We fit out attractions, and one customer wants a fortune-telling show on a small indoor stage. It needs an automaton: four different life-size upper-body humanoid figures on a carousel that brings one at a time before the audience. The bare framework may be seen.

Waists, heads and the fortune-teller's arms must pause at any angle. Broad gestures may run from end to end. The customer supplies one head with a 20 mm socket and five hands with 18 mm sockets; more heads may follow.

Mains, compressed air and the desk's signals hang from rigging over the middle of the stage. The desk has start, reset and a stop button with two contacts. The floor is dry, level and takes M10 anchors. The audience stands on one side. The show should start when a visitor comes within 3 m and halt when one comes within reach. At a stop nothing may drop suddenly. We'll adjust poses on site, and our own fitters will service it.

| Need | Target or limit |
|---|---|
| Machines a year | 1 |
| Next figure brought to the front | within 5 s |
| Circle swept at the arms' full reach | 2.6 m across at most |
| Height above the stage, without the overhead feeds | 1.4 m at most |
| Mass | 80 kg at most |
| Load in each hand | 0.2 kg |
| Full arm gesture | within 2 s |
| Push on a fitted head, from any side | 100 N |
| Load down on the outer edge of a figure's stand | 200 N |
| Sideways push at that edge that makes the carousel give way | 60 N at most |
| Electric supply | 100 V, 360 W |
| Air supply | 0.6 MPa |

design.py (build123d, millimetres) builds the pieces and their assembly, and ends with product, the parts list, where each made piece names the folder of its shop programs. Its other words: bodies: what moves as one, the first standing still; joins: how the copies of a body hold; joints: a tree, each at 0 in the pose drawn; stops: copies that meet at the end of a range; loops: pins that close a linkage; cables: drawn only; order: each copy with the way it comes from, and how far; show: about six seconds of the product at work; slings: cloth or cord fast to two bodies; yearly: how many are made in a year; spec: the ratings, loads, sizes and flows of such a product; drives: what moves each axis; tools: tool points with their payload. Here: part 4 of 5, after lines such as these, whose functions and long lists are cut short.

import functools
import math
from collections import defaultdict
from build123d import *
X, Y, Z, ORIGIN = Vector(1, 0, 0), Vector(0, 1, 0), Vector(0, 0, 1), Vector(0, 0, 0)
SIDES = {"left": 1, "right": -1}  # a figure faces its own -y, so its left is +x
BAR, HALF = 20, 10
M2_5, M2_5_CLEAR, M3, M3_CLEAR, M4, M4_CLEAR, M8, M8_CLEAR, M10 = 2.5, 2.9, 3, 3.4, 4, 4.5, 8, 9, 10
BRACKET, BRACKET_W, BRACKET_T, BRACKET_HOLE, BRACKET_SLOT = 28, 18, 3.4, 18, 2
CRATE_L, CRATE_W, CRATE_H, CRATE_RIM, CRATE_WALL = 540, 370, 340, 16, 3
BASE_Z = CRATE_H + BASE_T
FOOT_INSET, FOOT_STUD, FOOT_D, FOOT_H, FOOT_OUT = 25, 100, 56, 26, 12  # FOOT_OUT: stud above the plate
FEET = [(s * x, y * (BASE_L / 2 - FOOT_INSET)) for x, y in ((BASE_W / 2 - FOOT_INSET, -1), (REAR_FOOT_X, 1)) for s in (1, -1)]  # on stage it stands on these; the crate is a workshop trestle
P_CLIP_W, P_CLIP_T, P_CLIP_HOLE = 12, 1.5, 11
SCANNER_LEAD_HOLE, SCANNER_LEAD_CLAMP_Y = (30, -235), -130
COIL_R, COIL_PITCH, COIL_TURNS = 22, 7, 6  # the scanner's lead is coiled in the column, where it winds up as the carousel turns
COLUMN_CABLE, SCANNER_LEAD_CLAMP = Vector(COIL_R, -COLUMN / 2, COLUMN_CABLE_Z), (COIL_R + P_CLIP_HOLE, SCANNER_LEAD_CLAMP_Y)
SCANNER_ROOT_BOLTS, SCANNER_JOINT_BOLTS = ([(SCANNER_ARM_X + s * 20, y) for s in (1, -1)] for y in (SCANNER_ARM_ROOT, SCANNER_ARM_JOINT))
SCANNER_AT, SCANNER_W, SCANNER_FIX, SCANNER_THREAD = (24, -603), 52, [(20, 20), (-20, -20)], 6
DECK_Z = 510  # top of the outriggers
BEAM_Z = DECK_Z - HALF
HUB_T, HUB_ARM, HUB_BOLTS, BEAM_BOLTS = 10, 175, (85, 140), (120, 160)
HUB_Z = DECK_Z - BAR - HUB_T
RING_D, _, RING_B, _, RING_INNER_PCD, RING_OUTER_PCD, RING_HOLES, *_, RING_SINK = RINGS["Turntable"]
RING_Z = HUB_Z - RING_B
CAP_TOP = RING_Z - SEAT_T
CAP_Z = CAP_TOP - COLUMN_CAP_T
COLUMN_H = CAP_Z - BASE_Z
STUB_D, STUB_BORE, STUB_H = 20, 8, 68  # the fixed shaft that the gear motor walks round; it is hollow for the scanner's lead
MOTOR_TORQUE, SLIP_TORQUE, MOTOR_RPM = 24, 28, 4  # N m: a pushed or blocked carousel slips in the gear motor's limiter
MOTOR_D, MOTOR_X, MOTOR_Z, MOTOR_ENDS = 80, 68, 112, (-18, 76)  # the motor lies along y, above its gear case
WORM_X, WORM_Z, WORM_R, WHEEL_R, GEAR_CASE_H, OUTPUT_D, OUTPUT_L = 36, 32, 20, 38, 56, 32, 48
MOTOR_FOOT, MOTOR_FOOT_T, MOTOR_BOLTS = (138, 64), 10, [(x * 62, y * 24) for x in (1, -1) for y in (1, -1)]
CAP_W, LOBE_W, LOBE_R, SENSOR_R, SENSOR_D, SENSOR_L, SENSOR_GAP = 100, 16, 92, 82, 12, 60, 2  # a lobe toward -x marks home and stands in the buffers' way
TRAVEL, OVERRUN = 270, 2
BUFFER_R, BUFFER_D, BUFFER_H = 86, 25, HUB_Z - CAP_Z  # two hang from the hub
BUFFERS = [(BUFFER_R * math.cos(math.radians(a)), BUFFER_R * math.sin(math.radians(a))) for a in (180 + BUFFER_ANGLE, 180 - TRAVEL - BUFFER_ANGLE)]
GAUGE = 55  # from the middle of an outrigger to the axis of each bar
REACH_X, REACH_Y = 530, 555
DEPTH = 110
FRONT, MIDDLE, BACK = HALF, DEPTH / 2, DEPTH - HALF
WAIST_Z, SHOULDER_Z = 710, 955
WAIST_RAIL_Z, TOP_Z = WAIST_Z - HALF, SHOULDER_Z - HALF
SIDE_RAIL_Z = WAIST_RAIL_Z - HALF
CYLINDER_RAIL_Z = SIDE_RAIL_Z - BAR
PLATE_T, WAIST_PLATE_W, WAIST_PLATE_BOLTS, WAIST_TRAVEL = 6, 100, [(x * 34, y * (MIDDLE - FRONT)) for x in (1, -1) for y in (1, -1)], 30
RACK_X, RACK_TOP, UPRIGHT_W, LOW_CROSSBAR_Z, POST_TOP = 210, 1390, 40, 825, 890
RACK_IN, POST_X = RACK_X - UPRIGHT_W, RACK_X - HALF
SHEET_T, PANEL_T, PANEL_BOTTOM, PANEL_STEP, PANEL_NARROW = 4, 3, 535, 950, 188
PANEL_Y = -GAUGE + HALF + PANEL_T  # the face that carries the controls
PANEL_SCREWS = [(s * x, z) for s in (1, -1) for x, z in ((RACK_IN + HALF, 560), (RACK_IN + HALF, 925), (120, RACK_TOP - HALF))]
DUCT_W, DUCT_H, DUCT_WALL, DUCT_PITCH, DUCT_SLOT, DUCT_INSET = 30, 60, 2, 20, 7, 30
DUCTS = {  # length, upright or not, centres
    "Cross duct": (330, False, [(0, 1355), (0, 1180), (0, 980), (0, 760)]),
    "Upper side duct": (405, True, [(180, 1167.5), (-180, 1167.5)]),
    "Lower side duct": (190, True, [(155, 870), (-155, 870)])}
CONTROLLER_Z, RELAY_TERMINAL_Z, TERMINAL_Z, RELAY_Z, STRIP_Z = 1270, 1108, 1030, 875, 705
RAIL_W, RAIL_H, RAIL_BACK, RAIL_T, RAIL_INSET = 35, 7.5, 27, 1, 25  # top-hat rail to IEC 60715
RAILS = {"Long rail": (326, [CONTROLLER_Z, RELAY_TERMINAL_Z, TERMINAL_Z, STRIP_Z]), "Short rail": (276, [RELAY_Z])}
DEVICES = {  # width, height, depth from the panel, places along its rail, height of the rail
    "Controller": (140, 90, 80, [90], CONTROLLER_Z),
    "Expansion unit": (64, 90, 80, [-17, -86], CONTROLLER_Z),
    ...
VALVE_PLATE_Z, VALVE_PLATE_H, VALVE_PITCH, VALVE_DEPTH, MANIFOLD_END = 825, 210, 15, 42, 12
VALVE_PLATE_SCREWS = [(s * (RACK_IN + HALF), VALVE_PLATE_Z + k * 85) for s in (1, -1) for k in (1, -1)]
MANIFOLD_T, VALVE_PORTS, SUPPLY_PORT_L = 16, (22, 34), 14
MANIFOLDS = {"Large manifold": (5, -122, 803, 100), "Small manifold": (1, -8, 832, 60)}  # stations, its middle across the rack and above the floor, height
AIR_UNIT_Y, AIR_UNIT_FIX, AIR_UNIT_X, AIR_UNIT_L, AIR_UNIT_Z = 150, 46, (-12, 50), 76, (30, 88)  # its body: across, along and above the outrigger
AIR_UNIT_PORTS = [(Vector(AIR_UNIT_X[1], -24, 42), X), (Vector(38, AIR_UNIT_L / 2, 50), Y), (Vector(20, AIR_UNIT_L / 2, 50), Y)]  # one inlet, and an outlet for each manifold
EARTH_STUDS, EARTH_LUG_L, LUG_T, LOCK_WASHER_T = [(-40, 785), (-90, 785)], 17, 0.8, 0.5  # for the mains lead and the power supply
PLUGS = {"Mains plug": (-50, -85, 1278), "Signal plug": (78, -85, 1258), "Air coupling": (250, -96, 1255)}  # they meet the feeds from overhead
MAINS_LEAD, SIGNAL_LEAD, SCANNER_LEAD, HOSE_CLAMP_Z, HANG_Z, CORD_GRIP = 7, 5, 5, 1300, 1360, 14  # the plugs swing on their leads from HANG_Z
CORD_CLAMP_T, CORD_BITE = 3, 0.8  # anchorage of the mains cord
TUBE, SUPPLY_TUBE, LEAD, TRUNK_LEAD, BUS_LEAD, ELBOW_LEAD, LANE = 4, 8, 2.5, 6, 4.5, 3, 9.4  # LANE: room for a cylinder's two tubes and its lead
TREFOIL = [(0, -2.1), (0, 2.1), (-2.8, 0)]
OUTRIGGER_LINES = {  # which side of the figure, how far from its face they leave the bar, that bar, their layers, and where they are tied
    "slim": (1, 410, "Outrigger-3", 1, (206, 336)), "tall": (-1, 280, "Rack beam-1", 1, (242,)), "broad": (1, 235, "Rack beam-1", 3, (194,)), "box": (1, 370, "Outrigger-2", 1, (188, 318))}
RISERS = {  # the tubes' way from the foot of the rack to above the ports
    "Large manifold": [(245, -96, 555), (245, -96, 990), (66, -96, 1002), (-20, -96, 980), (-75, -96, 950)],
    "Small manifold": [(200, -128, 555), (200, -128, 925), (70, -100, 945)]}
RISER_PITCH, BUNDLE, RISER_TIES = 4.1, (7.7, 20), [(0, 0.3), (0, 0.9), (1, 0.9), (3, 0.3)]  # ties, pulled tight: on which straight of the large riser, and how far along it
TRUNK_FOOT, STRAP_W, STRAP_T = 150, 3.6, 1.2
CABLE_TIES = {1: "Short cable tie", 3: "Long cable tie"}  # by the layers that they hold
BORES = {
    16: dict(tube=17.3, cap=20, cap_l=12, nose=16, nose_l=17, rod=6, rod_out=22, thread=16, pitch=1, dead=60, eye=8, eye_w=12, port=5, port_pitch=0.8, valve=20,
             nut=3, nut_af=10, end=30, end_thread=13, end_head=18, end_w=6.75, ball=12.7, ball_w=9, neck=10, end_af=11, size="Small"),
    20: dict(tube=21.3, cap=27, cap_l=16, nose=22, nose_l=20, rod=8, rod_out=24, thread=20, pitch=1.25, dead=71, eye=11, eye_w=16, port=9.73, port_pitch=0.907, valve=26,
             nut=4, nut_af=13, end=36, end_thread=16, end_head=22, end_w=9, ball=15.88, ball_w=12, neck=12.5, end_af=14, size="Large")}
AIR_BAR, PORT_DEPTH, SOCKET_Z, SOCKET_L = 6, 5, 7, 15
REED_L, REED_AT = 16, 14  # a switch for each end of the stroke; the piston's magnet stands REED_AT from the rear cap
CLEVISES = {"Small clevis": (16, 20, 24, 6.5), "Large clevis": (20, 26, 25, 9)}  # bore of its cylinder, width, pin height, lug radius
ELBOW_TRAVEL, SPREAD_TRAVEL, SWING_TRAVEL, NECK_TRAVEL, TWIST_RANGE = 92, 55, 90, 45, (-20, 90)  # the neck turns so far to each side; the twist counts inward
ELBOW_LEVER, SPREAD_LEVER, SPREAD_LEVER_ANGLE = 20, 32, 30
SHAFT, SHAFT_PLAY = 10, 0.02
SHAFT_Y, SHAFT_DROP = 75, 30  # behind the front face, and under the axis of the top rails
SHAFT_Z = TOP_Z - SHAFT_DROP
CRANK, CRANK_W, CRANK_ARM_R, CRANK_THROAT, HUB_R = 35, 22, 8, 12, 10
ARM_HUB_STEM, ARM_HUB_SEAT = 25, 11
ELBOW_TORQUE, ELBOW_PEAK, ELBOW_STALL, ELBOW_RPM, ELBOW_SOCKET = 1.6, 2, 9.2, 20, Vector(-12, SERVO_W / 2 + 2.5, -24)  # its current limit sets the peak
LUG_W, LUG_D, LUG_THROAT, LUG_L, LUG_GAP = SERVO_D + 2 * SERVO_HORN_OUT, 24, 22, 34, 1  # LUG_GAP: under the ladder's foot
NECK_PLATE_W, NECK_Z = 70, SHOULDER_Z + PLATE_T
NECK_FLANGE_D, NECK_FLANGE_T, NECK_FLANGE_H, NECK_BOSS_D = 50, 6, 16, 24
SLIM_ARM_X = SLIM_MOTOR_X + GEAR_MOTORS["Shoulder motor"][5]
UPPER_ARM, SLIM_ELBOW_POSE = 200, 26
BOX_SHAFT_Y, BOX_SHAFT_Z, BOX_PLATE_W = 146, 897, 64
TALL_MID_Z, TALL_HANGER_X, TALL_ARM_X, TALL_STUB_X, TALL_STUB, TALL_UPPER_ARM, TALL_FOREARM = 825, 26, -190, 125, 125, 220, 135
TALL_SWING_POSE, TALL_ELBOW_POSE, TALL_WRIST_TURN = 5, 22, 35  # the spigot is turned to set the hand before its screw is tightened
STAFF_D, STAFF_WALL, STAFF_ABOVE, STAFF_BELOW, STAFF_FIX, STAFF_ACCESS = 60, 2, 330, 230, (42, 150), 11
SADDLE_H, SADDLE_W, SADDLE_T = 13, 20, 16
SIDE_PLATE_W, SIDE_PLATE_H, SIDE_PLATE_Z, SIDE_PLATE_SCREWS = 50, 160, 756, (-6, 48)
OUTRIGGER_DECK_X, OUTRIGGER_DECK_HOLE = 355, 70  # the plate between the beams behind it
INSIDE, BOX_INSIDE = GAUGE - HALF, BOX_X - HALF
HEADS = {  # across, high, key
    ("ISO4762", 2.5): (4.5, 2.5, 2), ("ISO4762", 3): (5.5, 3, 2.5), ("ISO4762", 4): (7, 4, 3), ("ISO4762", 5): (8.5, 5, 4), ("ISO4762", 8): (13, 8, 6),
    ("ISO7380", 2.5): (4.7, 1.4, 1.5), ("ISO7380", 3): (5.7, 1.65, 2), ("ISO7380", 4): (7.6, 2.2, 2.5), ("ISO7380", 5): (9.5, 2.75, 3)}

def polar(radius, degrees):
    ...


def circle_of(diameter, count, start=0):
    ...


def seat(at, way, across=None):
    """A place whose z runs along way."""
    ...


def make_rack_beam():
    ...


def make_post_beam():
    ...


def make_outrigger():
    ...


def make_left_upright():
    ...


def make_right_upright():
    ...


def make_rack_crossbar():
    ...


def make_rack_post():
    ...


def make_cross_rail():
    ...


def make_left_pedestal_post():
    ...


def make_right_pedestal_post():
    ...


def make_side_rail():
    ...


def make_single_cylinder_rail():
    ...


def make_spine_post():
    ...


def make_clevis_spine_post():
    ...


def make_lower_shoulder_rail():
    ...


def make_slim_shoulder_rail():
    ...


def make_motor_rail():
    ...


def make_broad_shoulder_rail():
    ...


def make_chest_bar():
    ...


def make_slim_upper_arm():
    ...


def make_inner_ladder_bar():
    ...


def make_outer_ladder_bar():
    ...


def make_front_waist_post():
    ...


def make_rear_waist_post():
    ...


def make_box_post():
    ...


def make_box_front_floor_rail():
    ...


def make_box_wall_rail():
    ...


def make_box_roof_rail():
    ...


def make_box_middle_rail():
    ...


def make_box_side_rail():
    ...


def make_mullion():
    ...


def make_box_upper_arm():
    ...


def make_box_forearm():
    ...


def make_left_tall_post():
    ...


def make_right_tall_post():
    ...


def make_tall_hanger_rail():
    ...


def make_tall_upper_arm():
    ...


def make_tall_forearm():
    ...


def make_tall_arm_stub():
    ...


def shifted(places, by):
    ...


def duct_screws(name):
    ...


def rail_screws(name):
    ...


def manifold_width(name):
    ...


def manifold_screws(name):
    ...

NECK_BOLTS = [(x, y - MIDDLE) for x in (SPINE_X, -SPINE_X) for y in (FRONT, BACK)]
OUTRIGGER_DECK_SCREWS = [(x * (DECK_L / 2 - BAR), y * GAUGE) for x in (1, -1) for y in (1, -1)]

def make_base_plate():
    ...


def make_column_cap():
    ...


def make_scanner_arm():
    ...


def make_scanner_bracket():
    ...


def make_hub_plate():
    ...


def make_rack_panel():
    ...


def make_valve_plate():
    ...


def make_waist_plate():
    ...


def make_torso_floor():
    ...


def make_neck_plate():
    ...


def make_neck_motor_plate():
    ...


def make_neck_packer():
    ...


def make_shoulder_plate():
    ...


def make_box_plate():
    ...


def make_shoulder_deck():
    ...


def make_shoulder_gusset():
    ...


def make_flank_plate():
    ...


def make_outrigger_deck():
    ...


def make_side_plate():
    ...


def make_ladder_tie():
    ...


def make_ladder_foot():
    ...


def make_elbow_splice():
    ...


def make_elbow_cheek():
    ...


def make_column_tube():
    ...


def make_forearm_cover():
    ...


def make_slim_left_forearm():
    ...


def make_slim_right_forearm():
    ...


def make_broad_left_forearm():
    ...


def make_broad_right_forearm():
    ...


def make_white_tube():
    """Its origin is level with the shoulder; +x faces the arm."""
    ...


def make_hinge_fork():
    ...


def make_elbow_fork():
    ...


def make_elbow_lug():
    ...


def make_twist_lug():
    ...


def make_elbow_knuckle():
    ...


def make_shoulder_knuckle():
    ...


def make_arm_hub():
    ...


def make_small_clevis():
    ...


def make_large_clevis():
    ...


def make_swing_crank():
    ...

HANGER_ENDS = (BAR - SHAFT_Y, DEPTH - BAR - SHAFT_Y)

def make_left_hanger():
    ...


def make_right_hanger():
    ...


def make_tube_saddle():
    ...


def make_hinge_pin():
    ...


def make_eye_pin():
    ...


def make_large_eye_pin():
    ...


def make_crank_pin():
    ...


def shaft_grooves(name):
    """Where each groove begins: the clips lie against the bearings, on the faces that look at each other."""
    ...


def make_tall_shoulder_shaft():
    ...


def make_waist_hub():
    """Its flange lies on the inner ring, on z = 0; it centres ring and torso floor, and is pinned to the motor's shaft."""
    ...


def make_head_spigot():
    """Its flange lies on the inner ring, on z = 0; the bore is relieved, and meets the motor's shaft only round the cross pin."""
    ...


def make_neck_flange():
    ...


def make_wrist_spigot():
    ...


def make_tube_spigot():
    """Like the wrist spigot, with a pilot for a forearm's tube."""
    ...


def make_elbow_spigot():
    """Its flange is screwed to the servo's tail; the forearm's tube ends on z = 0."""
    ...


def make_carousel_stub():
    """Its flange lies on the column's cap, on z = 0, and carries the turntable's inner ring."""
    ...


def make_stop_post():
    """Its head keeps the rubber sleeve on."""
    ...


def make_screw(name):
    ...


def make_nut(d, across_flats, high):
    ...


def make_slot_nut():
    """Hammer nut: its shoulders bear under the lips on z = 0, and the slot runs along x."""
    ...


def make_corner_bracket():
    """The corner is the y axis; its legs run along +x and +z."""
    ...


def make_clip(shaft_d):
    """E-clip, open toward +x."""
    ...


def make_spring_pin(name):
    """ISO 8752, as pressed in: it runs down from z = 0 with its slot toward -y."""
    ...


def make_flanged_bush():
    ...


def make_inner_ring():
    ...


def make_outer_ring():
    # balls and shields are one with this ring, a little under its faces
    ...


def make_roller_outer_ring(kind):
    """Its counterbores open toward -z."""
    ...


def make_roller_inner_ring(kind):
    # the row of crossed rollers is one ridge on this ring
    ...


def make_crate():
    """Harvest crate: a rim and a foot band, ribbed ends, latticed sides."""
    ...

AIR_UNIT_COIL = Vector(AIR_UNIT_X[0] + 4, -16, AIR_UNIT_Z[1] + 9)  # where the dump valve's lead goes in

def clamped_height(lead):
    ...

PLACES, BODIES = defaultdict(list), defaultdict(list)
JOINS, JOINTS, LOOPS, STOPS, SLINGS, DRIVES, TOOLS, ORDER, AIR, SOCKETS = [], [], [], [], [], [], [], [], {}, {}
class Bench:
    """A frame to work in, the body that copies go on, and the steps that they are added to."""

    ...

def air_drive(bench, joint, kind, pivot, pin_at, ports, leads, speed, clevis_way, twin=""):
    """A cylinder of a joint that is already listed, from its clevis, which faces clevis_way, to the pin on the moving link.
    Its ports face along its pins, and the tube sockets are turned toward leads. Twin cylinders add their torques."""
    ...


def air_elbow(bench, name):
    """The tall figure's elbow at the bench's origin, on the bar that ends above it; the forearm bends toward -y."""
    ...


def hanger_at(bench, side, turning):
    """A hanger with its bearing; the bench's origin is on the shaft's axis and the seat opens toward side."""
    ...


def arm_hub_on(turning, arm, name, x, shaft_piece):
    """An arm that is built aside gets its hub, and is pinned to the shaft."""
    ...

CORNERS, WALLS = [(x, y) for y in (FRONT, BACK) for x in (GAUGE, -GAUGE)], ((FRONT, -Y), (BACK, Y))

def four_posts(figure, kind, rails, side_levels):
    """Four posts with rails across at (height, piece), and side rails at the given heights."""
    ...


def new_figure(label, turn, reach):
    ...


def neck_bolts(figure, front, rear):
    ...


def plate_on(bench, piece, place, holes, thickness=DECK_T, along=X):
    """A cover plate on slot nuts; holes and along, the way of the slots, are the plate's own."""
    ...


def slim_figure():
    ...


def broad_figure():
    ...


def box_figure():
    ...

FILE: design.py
def tall_figure():
    """Its posts run through from outrigger to shoulder; a cylinder between them swings both arms on one shaft."""
    figure, name = new_figure("tall", 90, REACH_X), "tall swing"
    four_posts(figure, "tall", [(TOP_Z, "Tall hanger rail"), (TALL_MID_Z, "Cross rail")], [TOP_Z - HALF, SIDE_RAIL_Z])
    for s in (1, -1):
        figure.bracket((s * GAUGE, BAR, TOP_Z - BAR), Y, -Z, s * X)
    figure.nuts([(x, MIDDLE, SIDE_RAIL_Z - HALF) for x in (GAUGE, -GAUGE)], -Z, Y)
    figure.bar("Single cylinder rail", (-GAUGE - HALF, MIDDLE, CYLINDER_RAIL_Z), X, -Z, -Z, 200)
    figure.bolts([(x, MIDDLE, CYLINDER_RAIL_Z) for x in (GAUGE, -GAUGE)], -Z, "Screw M5x18")
    axis, pin_at = figure.at(Pos(0, SHAFT_Y, SHAFT_Z)), Vector(0, *polar(CRANK, 270 - SWING_TRAVEL / 2 - TALL_SWING_POSE))
    axis.hinge(name, ORIGIN, -X, [-TALL_SWING_POSE, SWING_TRAVEL - TALL_SWING_POSE])
    air_drive(axis, name, "Swing cylinder", (0, MIDDLE - SHAFT_Y, CYLINDER_RAIL_Z + HALF + CLEVISES["Large clevis"][2] - SHAFT_Z), pin_at, X, Y, 60, Z)
    square, turning = axis.at(body=name), axis.at(Rot(-TALL_SWING_POSE, 0, 0), name)
    crank_piece = square.put("Swing crank", Rot(-SWING_TRAVEL / 2 - TALL_SWING_POSE, 0, 0), Z, 80)
    square.pin("Crank pin", pin_at, -X, -Y)
    for side in (1, -1):
        unit = axis.aside(Pos(-side * TALL_HANGER_X, 0, 0))
        axis.take(unit, hanger_at(unit, side, name) + " with bearing", -Z, 80)
        axis.detour(-Z * 25, -Y * 150)
        for y, head in zip(HANGER_ENDS, (-Y, Y)):
            axis.bolts([Vector(-side * TALL_HANGER_X, y, SHAFT_DROP) + head * HALF], head)
    shaft_piece = turning.put("Tall shoulder shaft", seat(ORIGIN, X, Y), X, 420)
    for z in shaft_grooves("Tall shoulder shaft"):
        square.clip(SHAFT, X * z, X, -Y)
    turning.cross_pin(ORIGIN, (Z - Y).normalized(), crank_piece, shaft_piece)
    figure.nuts([(x, y + MIDDLE, SHOULDER_Z) for x, y in NECK_BOLTS], Z, X)
    figure.put("Neck plate", Pos(0, MIDDLE, SHOULDER_Z))
    neck_bolts(figure, "Screw M5x10", "Screw M5x10")
    figure.put("Neck flange", Pos(0, MIDDLE, NECK_Z))
    figure.screws("Screw M5x12", [(0, MIDDLE, NECK_Z + NECK_FLANGE_T)], Z)
    plate_on(figure, "Side plate", seat((GAUGE + HALF, SIDE_PLATE_W / 2, SIDE_PLATE_Z), X, Y), [(FRONT - SIDE_PLATE_W / 2, z) for z in SIDE_PLATE_SCREWS], along=Y)
    stub = turning.aside(Pos(TALL_STUB_X, 0, 0))
    stub.bar("Tall arm stub", -Z * ARM_HUB_STEM, -Z)
    arm_hub_on(turning, stub, "tall left arm", TALL_STUB_X, shaft_piece)
    arm = turning.aside(Pos(TALL_ARM_X, 0, 0))
    arm.bar("Tall upper arm", -Z * ARM_HUB_STEM, -Z, -Y)
    air_elbow(arm.at(Pos(0, 0, -TALL_UPPER_ARM)), "tall right elbow")
    arm_hub_on(turning, arm, "tall right arm", TALL_ARM_X, shaft_piece)
    side = turning.at(Pos(TALL_ARM_X - HALF, 0, 0))
    side.nuts([-Z * z for z in STAFF_FIX], -X, Z)
    for z in STAFF_FIX:
        side.put("Tube saddle", seat(-Z * z, -X, Z), -X)
    side.put("White tube", Pos(-SADDLE_H - STAFF_D / 2, 0, 0), -X)
    wall = SADDLE_H + STAFF_D / 2 - math.sqrt((STAFF_D / 2 - STAFF_WALL) ** 2 - (HEADS["ISO7380", 5][0] / 2) ** 2)
    side.screws("Staff screw", [(-wall, 0, -z) for z in STAFF_FIX], -X, STAFF_D + 30)
    return figure


def turntable():
    """Hub, bearing, drive and column, put together on the bench."""
    hub, top = Bench(Location(), "carousel", []), HUB_Z + HUB_T
    fixed = hub.at(body="base")
    hub.put("Hub plate", Pos(0, 0, HUB_Z))
    hub.step([hub.copy("Turntable outer ring", Pos(0, 0, RING_Z)), fixed.copy("Turntable inner ring", Pos(0, 0, RING_Z))], -Z, 30)
    hub.screws("Screw M5x18", [(x, y, RING_Z + RING_SINK) for x, y in circle_of(RING_OUTER_PCD, RING_HOLES)], -Z)
    hub.put("Proximity sensor", Pos(-SENSOR_R, 0, CAP_TOP + SENSOR_GAP), Z, 70)
    hub.put("Sensor nut", Pos(-SENSOR_R, 0, top), Z, 30)
    for piece in ("Buffer", "Stop post"):
        hub.step([hub.copy(piece, seat((x, y, HUB_Z), -Z)) for x, y in BUFFERS], -Z, BUFFER_H + 10)
    hub.screws("Stop post screw", [(x, y, top) for x, y in BUFFERS], Z)
    parts = [hub.copy("Motor case", Pos(0, 0, top)), fixed.copy("Motor output", Pos(0, 0, top))]
    hub.step(parts, Z, 60)
    hub.screws("Screw M5x18", [(x, y, HUB_Z) for x, y in MOTOR_BOLTS], -Z)
    hub.put("Cable gland", Pos(0, 0, top + GEAR_CASE_H), Z, 20)
    DRIVES.append({"joint": "carousel", "by": parts, "rated": MOTOR_TORQUE, "peak": SLIP_TORQUE, "speed": 6 * MOTOR_RPM, "brake": True})
    stub = fixed.aside(Pos(0, 0, CAP_TOP))
    stub.put("Carousel stub")
    stub.put("Motor key", Location(), X, 10)
    fixed.take(stub, "stub with key", -Z, STUB_H + 10)
    column = fixed.aside()
    tube = column.put("Column tube", Pos(0, 0, BASE_Z))
    JOINS.append([column.put("Base plate", Pos(0, 0, CRATE_H), -Z), tube, "weld"])  # MIG fillets all round; the beads are left out
    JOINS.append([column.put("Column cap", Pos(0, 0, CAP_Z)), tube, "weld"])
    column.put("Column grommet", seat(COLUMN_CABLE + Z * BASE_Z, -Y), -Y, 10)
    column.put("Plate grommet", Pos(*SCANNER_LEAD_HOLE, BASE_Z), Z, 12)
    column.p_clip(SCANNER_LEAD, (*SCANNER_LEAD_CLAMP, BASE_Z), Z, -X)
    for x, y in FEET:
        column.put("Levelling foot", Pos(x, y, BASE_Z + FOOT_OUT - FOOT_STUD), -Z, 30)
    column.step([column.copy("Foot nut", Pos(x, y, BASE_Z)) for x, y in FEET], Z, 20)
    boom, level = column.aside(), CRATE_H - PLATE_T
    boom.put("Scanner bracket", Pos(0, 0, level - PLATE_T))
    boom.put("Scanner", Pos(*SCANNER_AT, level))
    boom.screws("Screw M3x10", [(x, y, level - PLATE_T) for x, y in shifted(SCANNER_FIX, SCANNER_AT)], -Z)
    boom.put("Scanner arm", Pos(0, 0, level))
    boom.screws("Screw M5x12", [(x, y, CRATE_H) for x, y in SCANNER_JOINT_BOLTS], Z)
    column.take(boom, "scanner boom", -Z, 60)
    column.screws("Screw M5x12", [(x, y, level) for x, y in SCANNER_ROOT_BOLTS], -Z)
    fixed.take(column, "base", -Z, 150)
    fixed.screws("Frame screw", [(x, y, CAP_Z) for x, y in circle_of(RING_INNER_PCD, RING_HOLES)], -Z, COLUMN_H + 20)
    return hub


def control_panel(carousel):
    panel = carousel.aside()
    panel.put("Rack panel", seat(Y * PANEL_Y, -Y, X))

    def on_panel(x, z, out=0, turn=0):
        return seat((x, PANEL_Y + out, z), Y, -X) * Rot(0, 0, turn)

    rails = {}
    for name, (_, heights) in RAILS.items():
        rails |= {z: panel.put(name, on_panel(0, z), Y) for z in heights}
        panel.screws("Rail screw", [(x, PANEL_Y + RAIL_T, z) for x, z in rail_screws(name)], Y)
    for name, (_, _, depth, places, z) in DEVICES.items():
        side = X * math.copysign(1, places[0])
        for x in sorted(places, key=lambda x: x * side.X):
            parts = [panel.copy(name, on_panel(x, z))]
            if name == "Relay terminal" or "socket" in name:
                parts.append(panel.copy("Relay row" if name == "Relay terminal" else name.replace(" socket", ""), on_panel(x, z, depth)))
            panel.step(parts, side, 450)
            JOINS.append([parts[0], rails[z], "clamp"])
    for x, z in EARTH_STUDS:
        panel.put("Earth lock washer", on_panel(x, z), Y, 130)
        panel.put("Earth lug", on_panel(x, z, LOCK_WASHER_T, 90), Y, 130)
        panel.screws("Earth screw", [(x, PANEL_Y + LOCK_WASHER_T + LUG_T, z)], Y)
    for name, (_, upright, centres) in DUCTS.items():
        for x, z in centres:
            panel.put(name, on_panel(x, z, 0, 90 * upright), Y, 130)
        panel.screws("Rail screw", [(x, PANEL_Y + DUCT_WALL, z) for x, z in duct_screws(name)], Y)
    return panel


def rack(carousel):
    frame = carousel.aside()
    frame.bar("Rack beam", (-REACH_X, -GAUGE, BEAM_Z), X, Z)
    for word, s in SIDES.items():
        frame.bar(f"{word.title()} upright", (s * (RACK_X - BAR), -GAUGE, DECK_Z), Z, s * X, s * X)
        frame.bolts([(s * x, -GAUGE, BEAM_Z) for x in (RACK_IN + HALF, POST_X)], -Z)
        if s > 0:
            for z in (LOW_CROSSBAR_Z, RACK_TOP - HALF):
                frame.bar("Rack crossbar", (-RACK_IN, -GAUGE, z), X, way=-X)
        frame.bolts([(s * (RACK_IN + HALF), -GAUGE, z) for z in (LOW_CROSSBAR_Z, RACK_TOP - HALF)], s * X, travel=2 * UPRIGHT_W)
        frame.bracket((s * RACK_X, -GAUGE, DECK_Z), s * X, Z)
        frame.bar("Cross rail", (s * POST_X, -INSIDE, POST_TOP - HALF), Y, way=Y)
        frame.bolts([(s * POST_X, -GAUGE, POST_TOP - HALF)], -Y)
    for x, z in PANEL_SCREWS:
        frame.nuts([(x, -INSIDE, z)], Y, X if z > RACK_TOP - BAR else Z)
    frame.take(control_panel(carousel), "control panel", Y, 200)
    frame.screws("Panel screw", [(x, PANEL_Y, z) for x, z in PANEL_SCREWS], Y)
    carousel.take(frame, "rack", Z, 250)
    posts = carousel.aside()
    posts.bar("Post beam", (-REACH_X, GAUGE, BEAM_Z), X, Z)
    for s in (1, -1):
        posts.bar("Rack post", (s * POST_X, GAUGE, DECK_Z), Z, Y)
        posts.bolts([(s * POST_X, GAUGE, BEAM_Z)], -Z)
        posts.bracket((s * RACK_X, GAUGE, DECK_Z), s * X, Z, Y)
    carousel.take(posts, "rack posts", Y, 200)
    carousel.bolts([(s * POST_X, GAUGE, POST_TOP - HALF) for s in (1, -1)], Y)
    for y in (GAUGE, -GAUGE):
        carousel.bolts([(s * x, y, BEAM_Z) for s in (1, -1) for x in BEAM_BOLTS], Z)
    back = -GAUGE - HALF
    carousel.nuts([(x, back, z) for x, z in VALVE_PLATE_SCREWS], -Y, Z)
    carousel.put("Valve plate", seat(Y * back, -Y, X), -Y)
    carousel.screws("Panel screw", [(x, back - SHEET_T, z) for x, z in VALVE_PLATE_SCREWS], -Y)
    cord = Vector(PLUGS["Mains plug"][0], -GAUGE, RACK_TOP)
    carousel.nuts(ears := [cord + X * s * P_CLIP_HOLE for s in (1, -1)], Z, X)
    carousel.put("Cord clamp", Pos(cord), Z, 20)
    carousel.screws("Panel screw", [at + Z * CORD_CLAMP_T for at in ears], Z)
    carousel.nuts([at := (PLUGS["Signal plug"][0] - P_CLIP_HOLE, -GAUGE, RACK_TOP)], Z, X)
    carousel.p_clip(SIGNAL_LEAD, at, Z, X)
    carousel.nuts([at := (RACK_IN + HALF, back, HOSE_CLAMP_Z)], -Y, Z)
    carousel.p_clip(SUPPLY_TUBE, at, -Y, X)
    for name, (_, x, z, _) in MANIFOLDS.items():
        carousel.put(name, seat((x, back - SHEET_T, z), -Y, X), -Y)
        carousel.screws("Manifold screw", [(u, back - SHEET_T - MANIFOLD_T, v) for u, v in shifted(manifold_screws(name), (x, z))], -Y)


def machine():
    base = Bench(Location(), "base", [])
    carousel = base.at(body="carousel")
    crate = base.put("Crate")
    base.take(turntable(), "turntable", Z, 150)
    JOINS.append(["Base plate-1", crate, "rests"])
    base.hinge("carousel", Z * RING_Z, Z, [0, TRAVEL])
    rack(carousel)
    for s in (1, -1):
        for x in (GAUGE, -GAUGE):
            carousel.bar("Outrigger", (x, s * (GAUGE + HALF), BEAM_Z), s * Y, Z, s * Y)
        carousel.bolts([(x, s * y, BEAM_Z) for x in (GAUGE, -GAUGE) for y in HUB_BOLTS], Z)
    feet = [(GAUGE, AIR_UNIT_Y + s * AIR_UNIT_FIX, DECK_Z) for s in (1, -1)]
    carousel.nuts(feet, Z, Y)
    carousel.put("Air unit", Pos(GAUGE, AIR_UNIT_Y, DECK_Z))
    carousel.screws("Screw M5x8", [Vector(at) + Z * BRACKET_T for at in feet], Z)
    figures = {}
    for build in (slim_figure, box_figure, broad_figure, tall_figure):  # opposite pairs keep the balance
        figure = build()
        carousel.take(figure, figure.label + " figure", Z, 100)
        figures[figure.label] = Bench(figure.frame, "carousel", carousel.steps)
        figures[figure.label].bolts([(x, y, BEAM_Z) for x, y in CORNERS], -Z)
        for s in (1, -1):
            figures[figure.label].bracket((s * GAUGE, DEPTH, DECK_Z), Y, Z, s * X)
    plate_on(carousel, "Outrigger deck", seat((OUTRIGGER_DECK_X, 0, BEAM_Z - HALF), -Z, X), OUTRIGGER_DECK_SCREWS)
    for label, (side, _, bar, layers, places) in OUTRIGGER_LINES.items():
        for y in places:
            figures[label].tie(CABLE_TIES[layers], Pos(side * GAUGE, y, BEAM_Z), bar)
    for k, share in RISER_TIES:
        start, end = (Vector(at) for at in RISERS["Large manifold"][k:k + 2])
        carousel.tie("Bundle tie", seat(start + (end - start) * share, end - start, -Y))
    for name, (x, y, z) in PLUGS.items():
        carousel.at(body=name.lower()).put(name, Pos(x, y, z), -Y)
        JOINTS.append({"name": name.lower(), "type": "ball", "on": "carousel", "moves": name.lower(), "at": [x, y, HANG_Z], "axis": [0, 0, 1], "slack": True})
    ORDER.extend(base.steps)
    return figures


FIGURES = machine()

# ======== Tubes and cables. A way is a list of corners, each a body and a point; every corner is bent round

CABLES = []
BLACK, GREY_LEAD, BLUE, CLEAR, EARTH = "black rubber", "dark grey plastic", "#2a62c9 plastic", "#dcd8c8 plastic", "green plastic"


def on(body, *points):
    return [(body, Vector(point)) for point in points]


def riding(*points):
    return on("carousel", *points)


def rounded(d, corners, bend=7):
    """Points along a cable, each with its body and its direction. Bends have a radius of so many diameters, or what the straights between them leave room for."""
    runs = [b - a for (_, a), (_, b) in zip(corners, corners[1:])]
    ways = [run.normalized() for run in runs]
    halves = [0, *(math.tan(math.radians(a.get_angle(b)) / 2) for a, b in zip(ways, ways[1:])), 0]
    through = [(*corners[0], ways[0])]
    for k, (body, at) in enumerate(corners[1:-1], 1):
        radius = min(bend * d, *(0.98 * runs[i].length / max(halves[i] + halves[i + 1], 1e-6) for i in (k - 1, k)))
        back, a, b = radius * halves[k], ways[k - 1], ways[k]
        if back < 1:
            through.append((body, at, a))
            continue
        middle = [(body, at + (b - a).normalized() * radius * (math.hypot(1, halves[k]) - 1), (a + b).normalized())] if halves[k] > 0.5 else []
        through += [(body, at - a * back, a), *middle, (body, at + b * back, b)]
    return [*through, (*corners[-1], ways[-1])]


def cable(d, finish, corners, bend=7, then=()):
    """From its last corner it may hang freely through further points."""
    through = [*rounded(d, corners, bend), *then]
    CABLES.append({"d": d, "finish": finish, "through": [[body, [round(v, 2) for v in at], [round(v, 4) for v in way]] for body, at, way in through]})


def beside(corners, offset):
    """The way that runs beside another, starting off it by offset."""
    ways = [(b - a).normalized() for (_, a), (_, b) in zip(corners, corners[1:])]
    line = []
    for (body, at), a, b in zip(corners, [ways[0], *ways], [*ways, ways[-1]]):
        offset -= a * (offset.dot(a + b) / a.dot(a + b))
        line.append((body, at + offset))
    return line


# ---- Two tubes and the reed switches' lead from each cylinder, down its figure's back and along an outrigger; they hang free behind the waist, with slack for its whole travel
LIE_Z, TRUNK_TOP = DECK_Z + LANE / 2, {"broad": (30, 170, 640), "tall": (0, 140, 630)}
UNDER_PANEL_Z, STRIP_BOTTOM, STRIP_TOP = (DECK_Z + PANEL_BOTTOM) / 2, STRIP_Z - 20, STRIP_Z + 20
VALVE_Y, LOWER_DECK_Y, UPPER_DECK_Y = -GAUGE - HALF - SHEET_T, PANEL_Y + 15, PANEL_Y + 34
OVER_PORTS_Z = 910


def lead_ways():
    """For each cylinder: how far each line runs out from the barrel by itself, the two points (out from and along the barrel) where the three come together, their further corners in the figure, and their manifold."""
    ways = {"tall right elbow": (38, [(38, 90), (38, -25)], on("tall swing", (-150, 115, 930)) + riding((-95, 150, 930), (-10, 140, 900), (-10, 145, 700)), "Large manifold"),
            "tall swing": (30, [(30, 120), (30, -25)], [], "Small manifold")}
    for word, s in SIDES.items():
        for twin, drop, x in (("front", 140, 100), ("rear", 115, 85)):
            ways[f"broad {word} spread {twin}"] = (45, [(60, 45), (drop, 45)], on("broad waist", (s * x, 175, TOP_Z - SPREAD_LEVER - drop)), "Large manifold")
    return ways


def lane(k, across, up, columns=2):
    return (across * (k % columns - (columns - 1) / 2) + up * (k // columns)) * LANE


def trunk(label, k=None):
    """Along the top of an outrigger to the foot of its figure, in a lane or in the middle."""
    side, length, *_ = OUTRIGGER_LINES[label]
    shift = ORIGIN if k is None else lane(k, X, Z)
    return [Vector(side * GAUGE, y, LIE_Z) + shift for y in (length, TRUNK_FOOT)]


def riser_way(manifold):
    """The riser's corners, and between them the places where it is tied."""
    corners = [Vector(at) for at in RISERS[manifold]]
    for k, share in reversed(RISER_TIES if manifold == "Large manifold" else []):
        start, end = (Vector(at) for at in RISERS[manifold][k:k + 2])
        corners.insert(k + 1, start + (end - start) * share)
    return riding(*corners)


def air_lines():
    stations, ways = defaultdict(int), lead_ways()
    for label, link in (("tall", []), ("broad", [(-250, -96, 545)])):
        figure = FIGURES[label]
        for k, name in enumerate(name for name in ways if name.startswith(label)):
            (barrel, c, out), (own, meeting, further, manifold) = AIR[name], ways[name]
            port_x, reed_x, station = c["cap"] / 2 + SOCKET_Z, c["tube"] / 2 + 3, stations[manifold]
            count, middle_x, middle_z, height = MANIFOLDS[manifold]
            middle = on(barrel.body, *(barrel.point(X * port_x + out * far + Z * z) for far, z in meeting))
            middle += [(body, Vector(figure.point(at))) for body, at in further + riding(Vector(TRUNK_TOP[label]) + lane(k, X, Y), *trunk(label, k)[::-1])]
            starts = [(port_x, SOCKET_L, c["ports"][0]), (port_x, SOCKET_L, c["ports"][1]), (reed_x, 3, c["reeds"][0] + REED_L / 4)]
            cable(LEAD, BLACK, on(barrel.body, *(barrel.point(reed_x, 0, z + s * REED_L / 2) for z, s in zip(c["reeds"], (1, -1)))))  # the front switch joins the rear one's lead
            for line, ((x, y, z), (dx, dy)) in enumerate(zip(starts, TREFOIL)):
                way = on(barrel.body, *(barrel.point(X * x + out * far + Z * z) for far in (y, own + dy)))
                offset = Vector(barrel.way(X)) * dx + Vector(barrel.way(out if meeting[0][0] == meeting[1][0] else Z)) * dy
                if line < 2:
                    port = Vector(middle_x + ((count - 1) / 2 - station) * VALVE_PITCH, VALVE_Y - VALVE_PORTS[line], middle_z + height / 2 + 6)
                    riser = beside(riser_way(manifold), (X * (station - (count - 1) / 2) - Y * (line - 0.5)) * RISER_PITCH)
                    way += beside(middle + riding(*(Vector(p) + lane(k, Y, Z) for p in link)) + riser[:1], offset)[1:-1] + riser
                    cable(TUBE, CLEAR, way + riding((port.X, port.Y, OVER_PORTS_Z), port))
                else:
                    side = math.copysign(1, middle[-1][1].X)
                    x, terminal = (161 + 4 * k, 140 + 5 * k) if side > 0 else (-105 - 6 * k, -10 - 5 * k)  # they pass under the panel to either side of the carousel's motor
                    way += beside(middle + riding((side * 255, -100, UNDER_PANEL_Z + 3 * k)), offset)[1:]
                    cable(LEAD, BLACK, way + riding((x, -100, UNDER_PANEL_Z), (x, LOWER_DECK_Y, UNDER_PANEL_Z), (x, LOWER_DECK_Y, 570), (terminal, LOWER_DECK_Y, 655), (terminal, LOWER_DECK_Y, STRIP_BOTTOM)))
            stations[manifold] += 1


# ---- A trunk lead brings 24 V and the bus to each waist motor, and thinner leads pass them on from motor to motor
def socket(joint, k, straight):
    """Two corners: a motor's socket, and a point straight out from it."""
    bench, places = SOCKETS[joint]
    return on(bench.body, *(bench.point(places[k] + Y * far) for far in (0, straight)))


def round_elbow(joint):
    """A free loop behind the lug passes round the servo's head and ends in its plug."""
    (arm, limb), behind = SOCKETS[joint], ELBOW_SOCKET.Y + 3
    way = (arm, (0, behind, LUG_THROAT)), (limb, (ELBOW_SOCKET.X, behind, 6)), (limb, ELBOW_SOCKET + Vector(0, 0.5, 6)), (limb, ELBOW_SOCKET)
    return [(bench.body, bench.point(at), bench.way(-Z)) for bench, at in way]

def bus_leads():
    from_strip = {"slim": [(115, UPPER_DECK_Y, STRIP_BOTTOM), (115, UPPER_DECK_Y, UNDER_PANEL_Z), (110, -80, UNDER_PANEL_Z), (GAUGE, -115, LIE_Z + 2)],
                  "box": [(-35, UPPER_DECK_Y, STRIP_BOTTOM), (-35, UPPER_DECK_Y, 620), (-GAUGE, 70, 545)],
                  "broad": [(-46, UPPER_DECK_Y, STRIP_BOTTOM), (-46, UPPER_DECK_Y, 650), (-150, UPPER_DECK_Y, 600), (-150, UPPER_DECK_Y, UNDER_PANEL_Z), (-150, -112, UNDER_PANEL_Z), (-240, -112, 535)]}
    for label, start in from_strip.items():
        figure = FIGURES[label]
        along = trunk(label, 4 if label == "broad" else None)
        cable(TRUNK_LEAD, BLACK, riding(*start, *(figure.point(at) for at in along)) + socket(label + " waist", 0, 55)[::-1])
        bow = on(label + " waist", figure.point(-30, 150, 740))
        cable(BUS_LEAD, BLACK, socket(label + " waist", 2, 50) + bow + socket(label + " neck", 0, 45)[::-1])
    for k, (word, s) in enumerate(SIDES.items(), 1):
        slim, broad, box = (FIGURES[label].at(body=label + " waist") for label in ("slim", "broad", "box"))
        cable(BUS_LEAD, BLACK, socket("slim neck", k, 50) + socket(f"slim {word} swing", 0, 45)[::-1])
        arm = slim.at(Pos(s * SLIM_ARM_X, SHAFT_Y, SHAFT_Z), f"slim {word} swing")
        behind = on(arm.body, *(arm.point(at) for at in ((0, 20, 25), (0, 14, -2), (0, 13, -ARM_HUB_STEM - 15), (0, 7.5, -70), (0, 7.5, 80 - UPPER_ARM), (0, 19, 50 - UPPER_ARM), (0, 19, 34 - UPPER_ARM))))  # in the bar's rear slot
        cable(ELBOW_LEAD, BLACK, socket(f"slim {word} swing", 2, 45) + on(slim.body, slim.point(s * 160, 165, 945)), then=rounded(ELBOW_LEAD, behind) + round_elbow(f"slim {word} elbow"))
        cable(BUS_LEAD, BLACK, socket("box neck", k, 35) + on(box.body, box.point(s * 10, BOX_SHAFT_Y, 815)) + socket(f"box {word} swing", 1, 48)[::-1])
        foot = SOCKETS[f"broad {word} twist"][0]
        cable(BUS_LEAD, BLACK, socket("broad neck", k, 45) + on(broad.body, broad.point(s * 150, 135, 835), broad.point(s * 150, MIDDLE + 10, 800)) + socket(f"broad {word} twist", 0, 30)[::-1])
        down = on(foot.body, *(foot.point(at) for at in ((-s * 28, 48, -60), (-s * 28, -29, -45), (-s * 28, -29, PLATE_T))))  # between the motor and the rear bars
        cable(ELBOW_LEAD, BLACK, socket(f"broad {word} twist", 2, 22) + down, then=round_elbow(f"broad {word} elbow"))


def supply_port(name):
    _, x, z, height = MANIFOLDS[name]
    return Vector(x + manifold_width(name) / 2 - MANIFOLD_END, VALVE_Y - MANIFOLD_T / 2, z - height / 2 - SUPPLY_PORT_L)


def hanging(name, top):
    """The first corners of a lead whose plug hangs free behind the rack."""
    x, y, z = PLUGS[name]
    return on(name.lower(), (x, y, z - CORD_GRIP)) + riding((x, y, HANG_Z), (x, y, top))


def air_supply():
    inlet, *outlets = (Vector(GAUGE, AIR_UNIT_Y, DECK_Z) + at + way * SUPPLY_PORT_L for at, way in AIR_UNIT_PORTS)
    x, y, top = RACK_IN + HALF + P_CLIP_HOLE, -GAUGE - HALF - clamped_height(SUPPLY_TUBE), RACK_TOP + 16
    cable(SUPPLY_TUBE, BLACK, hanging("Air coupling", top) + riding((x, y, top), (x, y, HOSE_CLAMP_Z - 100), (x, -80, 980), (x, -80, 680), (152, -78, 600), (152, -78, UNDER_PANEL_Z),
                                                                    (152, 20, UNDER_PANEL_Z), inlet + X * 50, inlet))
    for name, outlet, x, (far, low) in zip(MANIFOLDS, outlets, (126, 139), ((275, 470), (300, 440))):
        port = supply_port(name)
        loop = [outlet, (outlet.X, far - 35, outlet.Z), (x - 10, far, low + 20), (x, 105, low - 20), (x, 100, UNDER_PANEL_Z + 4), (x, -20, UNDER_PANEL_Z), (x, port.Y, UNDER_PANEL_Z), (x, port.Y, port.Z - 140)]
        cable(SUPPLY_TUBE, BLUE, riding(*loop, port - Z * 70, port), 10)


# ---- The panel's wiring lies in the ducts and passes their slots, which stand at odd tens of x
def edge(name, side):
    """Height of a device's top (1) or bottom (-1), where its wires go in."""
    return DEVICES[name][4] + side * (DEVICES[name][1] / 2 + 2 * (name in ("Supply terminals", "Terminal strip")))


def wire(d, finish, depth, *corners):
    cable(d, finish, riding(*((x, PANEL_Y + depth, z) for x, z in corners)), 3.6)


def slot_at(x):
    return DUCT_PITCH * math.floor(x / DUCT_PITCH) + DUCT_PITCH / 2


def wiring():
    top, upper, middle, low = (z - 2.5 * math.copysign(z > 900, 1200 - z) for _, z in DUCTS["Cross duct"][2])  # level with a slot of the side ducts
    side, lower_side, mouth = DUCTS["Upper side duct"][2][0][0], 150, PANEL_Y + DUCT_H + 5
    mains_x, signal_x = PLUGS["Mains plug"][0], PLUGS["Signal plug"][0]
    mains_z, signal_z = RACK_TOP + MAINS_LEAD / 2, RACK_TOP + clamped_height(SIGNAL_LEAD)
    cord = hanging("Mains plug", mains_z) + riding((mains_x, mouth + 4, mains_z), (mains_x, mouth, top - 8), (-side, mouth, top - 8), (-side, mouth, middle))
    cable(MAINS_LEAD, BLACK, cord + riding((-60, mouth, middle), (-60, mouth - 4, 945), (-60, PANEL_Y + 45, edge("Breaker", 1))), 3.6)
    lug, bond = (Vector(x, PANEL_Y + 2.7, z + EARTH_LUG_L) for x, z in EARTH_STUDS)
    cable(3, EARTH, cord + riding((lug.X, mouth, middle), (lug.X, mouth, 890), lug + Z * 22, lug), 3.6 * MAINS_LEAD / 3)  # the earth core lies in the cord as far as the breaker
    cable(3, EARTH, riding((bond.X, bond.Y + 1, edge("Power supply", -1)), bond))
    cable(SIGNAL_LEAD, BLACK, hanging("Signal plug", signal_z) + riding((signal_x, mouth, signal_z), (signal_x, mouth, edge("Controller", 1) + 15), (signal_x, mouth - 5, edge("Controller", 1))), 4)
    wire(5, GREY_LEAD, 35, (-60, edge("Breaker", -1)), (-60, 795), (-110, 795), (-110, edge("Power supply", -1)))
    wire(4, "red plastic", 22, (-110, edge("Power supply", 1)), (-110, middle + 6), (50, middle + 6), (50, edge("Supply terminals", -1)))
    wire(4, "red plastic", 20, (100, edge("Supply terminals", 1)), (100, edge("Relay terminal", -1)))
    wire(3, "red plastic", 24, (130, edge("Supply terminals", -1)), (130, middle), (side, middle), (side, top), (130, top), (130, edge("Controller", 1)))
    wire(6, GREY_LEAD, 20, (90, edge("Controller", -1)), (90, edge("Relay terminal", 1)))
    for x, depth in ((-10, 40), (-70, 47)):
        wire(4, GREY_LEAD, depth, (50, edge("Controller", 1)), (50, top), (x, top), (x, edge("Expansion unit", 1)))
    for k, x in enumerate(DEVICES["Upper relay socket"][3]):
        x = slot_at(x)
        wire(3, "red plastic", 13 + 2 * k, (70 + 20 * k, edge("Supply terminals", -1)), (70 + 20 * k, middle - 4 * k), (x, middle - 4 * k), (x, edge("Upper relay socket", -1)))
        wire(3, BLUE, 13 + 2 * k, (x, edge("Upper relay socket", 1)), (x, upper + 4 * k), (30 + 20 * k, upper + 4 * k), (30 + 20 * k, edge("Controller", -1)))
    for k, x in enumerate(DEVICES["Lower relay socket"][3]):
        x, shift = slot_at(x), 3 * (k - 3)
        wire(2.5, BLUE, 14, (x, edge("Lower relay socket", 1)), (x, middle), (side + shift, middle), (side + shift, upper), (10 - 20 * (k % 3), upper), (10 - 20 * (k % 3), edge("Expansion unit", -1)))
        wire(3, BLACK, 14, (x, edge("Lower relay socket", -1)), (x, STRIP_TOP))
    (first, second), above, below = (slot_at(x) for x in DEVICES["Contactor"][3]), edge("Contactor", 1), edge("Contactor", -1)
    wire(4, "red plastic", 30, (150, edge("Supply terminals", -1)), (lower_side, low), (first, low), (first, above))  # the drives' 24 V go through both contactors, one after the other
    wire(4, "red plastic", 30, (first, below), (first, below - 18), (second, below - 18), (second, below))
    cable(4, "red plastic", riding(*((x, PANEL_Y + 36, z) for x, z in ((second, above), (second, low), (-lower_side, low), (-lower_side, middle))),
                                   (90, PANEL_Y + 36, middle), (130, PANEL_Y + 19, middle), (130, PANEL_Y + 19, edge("Lower relay socket", 1))), 3.6)  # switched rail
    wire(3, "red plastic", 19, (-10, edge("Lower relay socket", 1)), (-10, edge("Relay terminal", -1)))  # it goes on to the valves' relays
    stop = riding((signal_x, mouth, signal_z), (signal_x, mouth, top), *((x, PANEL_Y + 48, z) for x, z in ((side - 30, top), (side, top), (side, middle), (lower_side, middle), (lower_side, low))))
    cable(4, GREY_LEAD, hanging("Signal plug", signal_z) + stop + riding((-30, PANEL_Y + 48, low), (first + 20, PANEL_Y + 38, low), (first + 20, PANEL_Y + 38, above)), 5)  # stop loop: its cores lie in the signal lead as far as the top duct
    wire(4, GREY_LEAD, 18, (first + 15, below), (first + 15, below - 18), (second + 15, below - 18), (second + 15, below))  # second channel and mirror contacts
    wire(4, GREY_LEAD, 18, (first, above), (first, low - 4), (-lower_side, low - 4), (-lower_side, middle), (-90, middle), (-90, edge("Upper relay socket", -1)))  # reset and the two reports
    wire(4, GREY_LEAD, 40, (lower_side - 1, STRIP_TOP), (lower_side, middle + 1), (side + 8, middle + 1), (side + 8, top), (150, top), (150, edge("Controller", 1)))
    wire(4, GREY_LEAD, 24, (-30, edge("Relay terminal", -1)), (-30, 950), (-lower_side, 950), (-lower_side, low), (-30, low), (-30, STRIP_TOP))
    wire(4, GREY_LEAD, 44, (-90, edge("Expansion unit", -1)), (-90, upper), (-side - 8, upper), (-side - 8, middle + 1), (-lower_side, middle + 1), (-lower_side, low + 2), (-10, low + 2), (-10, STRIP_TOP))


def field_wiring():
    """From the terminal strip to valves, carousel motor and home sensor."""
    y = UPPER_DECK_Y
    large, small = (Vector(x - manifold_width(name) / 2, VALVE_Y - MANIFOLD_T - 9, z) for name, (_, x, z, _) in MANIFOLDS.items())
    cable(8, BLACK, riding((-10, y, STRIP_BOTTOM), (-10, y, 645), (-50, y + 14, 645), (-255, y + 7, 645), (-275, 0, 870), (-300, 0, 1100), (-300, 0, 1210), (-285, -10, 1360), (-205, -25, 1425), (-158, -90, 1425), (-158, -85, 1100),
                            (-246, -88, 900), large - X * 70, large), 14)
    plug = small + X * 5 - Z * MANIFOLDS["Small manifold"][3] / 4
    cable(4, BLACK, riding((-38, LOWER_DECK_Y, STRIP_BOTTOM), (-38, LOWER_DECK_Y, 660), (-136, LOWER_DECK_Y + 6, 590), (-136, LOWER_DECK_Y + 6, UNDER_PANEL_Z), (-136, -76, UNDER_PANEL_Z), (-136, -76, 680), (plug.X, plug.Y, 700), plug))
    cable(TRUNK_LEAD, BLACK, riding((MOTOR_X, y, STRIP_BOTTOM), (MOTOR_X, y, HUB_Z + HUB_T + MOTOR_Z + MOTOR_D / 2)))
    cable(4, BLACK, riding((-22, y, STRIP_BOTTOM), (-22, y, 620), (-SENSOR_R, 0, 570), (-SENSOR_R, 0, CAP_TOP + SENSOR_GAP + SENSOR_L)))
    coil = Vector(GAUGE, AIR_UNIT_Y, DECK_Z) + AIR_UNIT_COIL
    cable(4, BLACK, riding((12, y, STRIP_BOTTOM), (12, y, 640), (12, coil.Y, coil.Z), coil))


def scanner_lead():
    """Under the flat bars and up through the base plate; clamped there, coiled in the column, and held on the carousel by the gland above the hollow stub."""
    level, lying = CRATE_H - PLATE_T, BASE_Z + clamped_height(SCANNER_LEAD)
    start, hole, (x, y) = Vector(*SCANNER_AT, level + 8) + Y * SCANNER_W / 2 + X * 12, COLUMN_CABLE + Z * BASE_Z, SCANNER_LEAD_HOLE
    boom = [start, start + Y * 45, (x - 14, -470, level - 12), (x - 14, -330, level - 12), (x, y, level - 20), (x, y, BASE_Z + 25), (hole.X, y + 62, lying), (hole.X, hole.Y - 65, lying), hole - Y * 25]
    coil = [(*polar(COIL_R * math.sqrt(2), 45 + 90 * k), hole.Z + COIL_PITCH * k / 4) for k in range(4 * COIL_TURNS)]
    cable(SCANNER_LEAD, GREY_LEAD, on("base", *boom, *coil, (COIL_R, COIL_R, CAP_Z - 45), (0, 0, CAP_Z - 12), (0, 0, CAP_TOP + 20)) + riding((0, 0, STRIP_BOTTOM - 60), (0, UPPER_DECK_Y, STRIP_BOTTOM - 25), (0, UPPER_DECK_Y, STRIP_BOTTOM)), 4)


air_lines()
bus_leads()
air_supply()
wiring()
field_wiring()
scanner_lead()


def copies(name, piece):
    return [place * piece for place in PLACES[name]]


if __name__ == "__main__":
    assembly = Compound(children=[
        *copies("Rack beam", make_rack_beam()),  # Rack beam
        *copies("Post beam", make_post_beam()),  # Post beam
        *copies("Outrigger", make_outrigger()),  # Outrigger
        *copies("Left upright", make_left_upright()),  # Left upright
        *copies("Right upright", make_right_upright()),  # Right upright
        *copies("Rack crossbar", make_rack_crossbar()),  # Rack crossbar
        *copies("Rack post", make_rack_post()),  # Rack post
        *copies("Cross rail", make_cross_rail()),  # Cross rail
        *copies("Left pedestal post", make_left_pedestal_post()),  # Left pedestal post
        *copies("Right pedestal post", make_right_pedestal_post()),  # Right pedestal post
        *copies("Side rail", make_side_rail()),  # Side rail
        *copies("Single cylinder rail", make_single_cylinder_rail()),  # Single cylinder rail
        *copies("Spine post", make_spine_post()),  # Spine post
        *copies("Clevis spine post", make_clevis_spine_post()),  # Clevis spine post
        *copies("Lower shoulder rail", make_lower_shoulder_rail()),  # Lower shoulder rail
        *copies("Slim shoulder rail", make_slim_shoulder_rail()),  # Slim shoulder rail
        *copies("Motor rail", make_motor_rail()),  # Motor rail
        *copies("Broad shoulder rail", make_broad_shoulder_rail()),  # Broad shoulder rail
        *copies("Chest bar", make_chest_bar()),  # Chest bar
        *copies("Slim upper arm", make_slim_upper_arm()),  # Slim upper arm
        *copies("Inner ladder bar", make_inner_ladder_bar()),  # Inner ladder bar
        *copies("Outer ladder bar", make_outer_ladder_bar()),  # Outer ladder bar
        *copies("Front waist post", make_front_waist_post()),  # Front waist post
        *copies("Rear waist post", make_rear_waist_post()),  # Rear waist post
        *copies("Box post", make_box_post()),  # Box post
        *copies("Box front floor rail", make_box_front_floor_rail()),  # Box front floor rail
        *copies("Box wall rail", make_box_wall_rail()),  # Box wall rail
        *copies("Box roof rail", make_box_roof_rail()),  # Box roof rail
        *copies("Box middle rail", make_box_middle_rail()),  # Box middle rail
        *copies("Box side rail", make_box_side_rail()),  # Box side rail
        *copies("Mullion", make_mullion()),  # Mullion
        *copies("Box upper arm", make_box_upper_arm()),  # Box upper arm
        *copies("Box forearm", make_box_forearm()),  # Box forearm
        *copies("Left tall post", make_left_tall_post()),  # Left tall post
        *copies("Right tall post", make_right_tall_post()),  # Right tall post
        *copies("Tall hanger rail", make_tall_hanger_rail()),  # Tall hanger rail
        *copies("Tall upper arm", make_tall_upper_arm()),  # Tall upper arm
        *copies("Tall forearm", make_tall_forearm()),  # Tall forearm
        *copies("Tall arm stub", make_tall_arm_stub()),  # Tall arm stub
        *copies("Base plate", make_base_plate()),  # Base plate
        *copies("Column cap", make_column_cap()),  # Column cap
        *copies("Scanner arm", make_scanner_arm()),  # Scanner arm
        *copies("Scanner bracket", make_scanner_bracket()),  # Scanner bracket
        *copies("Hub plate", make_hub_plate()),  # Hub plate
        *copies("Rack panel", make_rack_panel()),  # Rack panel
        *copies("Valve plate", make_valve_plate()),  # Valve plate
        *copies("Waist plate", make_waist_plate()),  # Waist plate
        *copies("Torso floor", make_torso_floor()),  # Torso floor
        *copies("Neck plate", make_neck_plate()),  # Neck plate
        *copies("Neck motor plate", make_neck_motor_plate()),  # Neck motor plate
        *copies("Neck packer", make_neck_packer()),  # Neck packer
        *copies("Shoulder plate", make_shoulder_plate()),  # Shoulder plate
        *copies("Box plate", make_box_plate()),  # Box plate
        *copies("Shoulder deck", make_shoulder_deck()),  # Shoulder deck
        *copies("Shoulder gusset", make_shoulder_gusset()),  # Shoulder gusset
        *copies("Flank plate", make_flank_plate()),  # Flank plate
        *copies("Outrigger deck", make_outrigger_deck()),  # Outrigger deck
        *copies("Side plate", make_side_plate()),  # Side plate
        *copies("Ladder tie", make_ladder_tie()),  # Ladder tie
        *copies("Ladder foot", make_ladder_foot()),  # Ladder foot
        *copies("Elbow splice", make_elbow_splice()),  # Elbow splice
        *copies("Elbow cheek", make_elbow_cheek()),  # Elbow cheek
        *copies("Column tube", make_column_tube()),  # Column tube
        *copies("Forearm cover", make_forearm_cover()),  # Forearm cover
        *copies("Slim left forearm", make_slim_left_forearm()),  # Slim left forearm
        *copies("Slim right forearm", make_slim_right_forearm()),  # Slim right forearm
        *copies("Broad left forearm", make_broad_left_forearm()),  # Broad left forearm
        *copies("Broad right forearm", make_broad_right_forearm()),  # Broad right forearm
        *copies("White tube", make_white_tube()),  # White tube
        *copies("Hinge fork", make_hinge_fork()),  # Hinge fork
        *copies("Elbow fork", make_elbow_fork()),  # Elbow fork
        *copies("Elbow lug", make_elbow_lug()),  # Elbow lug
        *copies("Twist lug", make_twist_lug()),  # Twist lug
        *copies("Elbow knuckle", make_elbow_knuckle()),  # Elbow knuckle
        *copies("Shoulder knuckle", make_shoulder_knuckle()),  # Shoulder knuckle
        *copies("Arm hub", make_arm_hub()),  # Arm hub
        *copies("Small clevis", make_small_clevis()),  # Small clevis
        *copies("Large clevis", make_large_clevis()),  # Large clevis
        *copies("Swing crank", make_swing_crank()),  # Swing crank
        *copies("Left hanger", make_left_hanger()),  # Left hanger
        *copies("Right hanger", make_right_hanger()),  # Right hanger
        *copies("Tube saddle", make_tube_saddle()),  # Tube saddle
        *copies("Hinge pin", make_hinge_pin()),  # Hinge pin
        *copies("Eye pin", make_eye_pin()),  # Eye pin
        *copies("Large eye pin", make_large_eye_pin()),  # Large eye pin
        *copies("Crank pin", make_crank_pin()),  # Crank pin
        *copies("Tall shoulder shaft", make_tall_shoulder_shaft()),  # Tall shoulder shaft
        *copies("Waist hub", make_waist_hub()),  # Waist hub
        *copies("Head spigot", make_head_spigot()),  # Head spigot
        *copies("Neck flange", make_neck_flange()),  # Neck flange
        *copies("Wrist spigot", make_wrist_spigot()),  # Wrist spigot
        *copies("Tube spigot", make_tube_spigot()),  # Tube spigot
        *copies("Elbow spigot", make_elbow_spigot()),  # Elbow spigot
        *copies("Carousel stub", make_carousel_stub()),  # Carousel stub
        *copies("Stop post", make_stop_post()),  # Stop post
        *copies("Cheek screw", make_screw("Cheek screw")),  # Cheek screw
        *copies("Earth screw", make_screw("Earth screw")),  # Earth screw
        *copies("Forearm screw", make_screw("Forearm screw")),  # Forearm screw
        *copies("Frame screw", make_screw("Frame screw")),  # Frame screw
        *copies("Head screw", make_screw("Head screw")),  # Head screw
        *copies("Horn screw", make_screw("Horn screw")),  # Horn screw
        *copies("Manifold screw", make_screw("Manifold screw")),  # Manifold screw
        *copies("Panel screw", make_screw("Panel screw")),  # Panel screw
        *copies("Plate screw", make_screw("Plate screw")),  # Plate screw
        *copies("Rail screw", make_screw("Rail screw")),  # Rail screw
        *copies("Screw M3x10", make_screw("Screw M3x10")),  # Screw M3x10
        *copies("Screw M3x14", make_screw("Screw M3x14")),  # Screw M3x14
        *copies("Screw M3x16", make_screw("Screw M3x16")),  # Screw M3x16
        *copies("Screw M3x40", make_screw("Screw M3x40")),  # Screw M3x40
        *copies("Screw M4x50", make_screw("Screw M4x50")),  # Screw M4x50
        *copies("Screw M5x10", make_screw("Screw M5x10")),  # Screw M5x10
        *copies("Screw M5x12", make_screw("Screw M5x12")),  # Screw M5x12
        *copies("Screw M5x16", make_screw("Screw M5x16")),  # Screw M5x16
        *copies("Screw M5x18", make_screw("Screw M5x18")),  # Screw M5x18
        *copies("Screw M5x20", make_screw("Screw M5x20")),  # Screw M5x20
        *copies("Screw M5x35", make_screw("Screw M5x35")),  # Screw M5x35
        *copies("Screw M5x40", make_screw("Screw M5x40")),  # Screw M5x40
        *copies("Screw M5x8", make_screw("Screw M5x8")),  # Screw M5x8
        *copies("Servo screw", make_screw("Servo screw")),  # Servo screw
        *copies("Staff screw", make_screw("Staff screw")),  # Staff screw
        *copies("Stop post screw", make_screw("Stop post screw")),  # Stop post screw
        *copies("Wrist screw", make_screw("Wrist screw")),  # Wrist screw
        *copies("Foot nut", make_nut(M10, 16, 8.4)),  # Foot nut
        *copies("Large lock nut", make_nut(*(BORES[20][size] for size in ("rod", "nut_af", "nut")))),  # Large lock nut
        *copies("Sensor nut", make_nut(SENSOR_D, 18, 6)),  # Sensor nut
        *copies("Small lock nut", make_nut(*(BORES[16][size] for size in ("rod", "nut_af", "nut")))),  # Small lock nut
        *copies("Slot nut", make_slot_nut()),  # Slot nut
        *copies("Corner bracket", make_corner_bracket()),  # Corner bracket
        *copies("Clip 10", make_clip(10)),  # Clip 10
        *copies("Clip 6", make_clip(6)),  # Clip 6
        *copies("Clip 8", make_clip(8)),  # Clip 8
        *copies("Small spring pin", make_spring_pin("Small spring pin")),  # Small spring pin
        *copies("Spring pin", make_spring_pin("Spring pin")),  # Spring pin
        *copies("Flanged bush", make_flanged_bush()),  # Flanged bush
        *copies("Bearing inner ring", make_inner_ring()),  # Bearing inner ring
        *copies("Bearing outer ring", make_outer_ring()),  # Bearing outer ring
        *copies("Turntable outer ring", make_roller_outer_ring("Turntable")),  # Turntable outer ring
        *copies("Neck outer ring", make_roller_outer_ring("Neck")),  # Neck outer ring
        *copies("Waist outer ring", make_roller_outer_ring("Waist")),  # Waist outer ring
        *copies("Turntable inner ring", make_roller_inner_ring("Turntable")),  # Turntable inner ring
        *copies("Neck inner ring", make_roller_inner_ring("Neck")),  # Neck inner ring
        *copies("Waist inner ring", make_roller_inner_ring("Waist")),  # Waist inner ring
        *copies("Crate", make_crate()),  # Crate
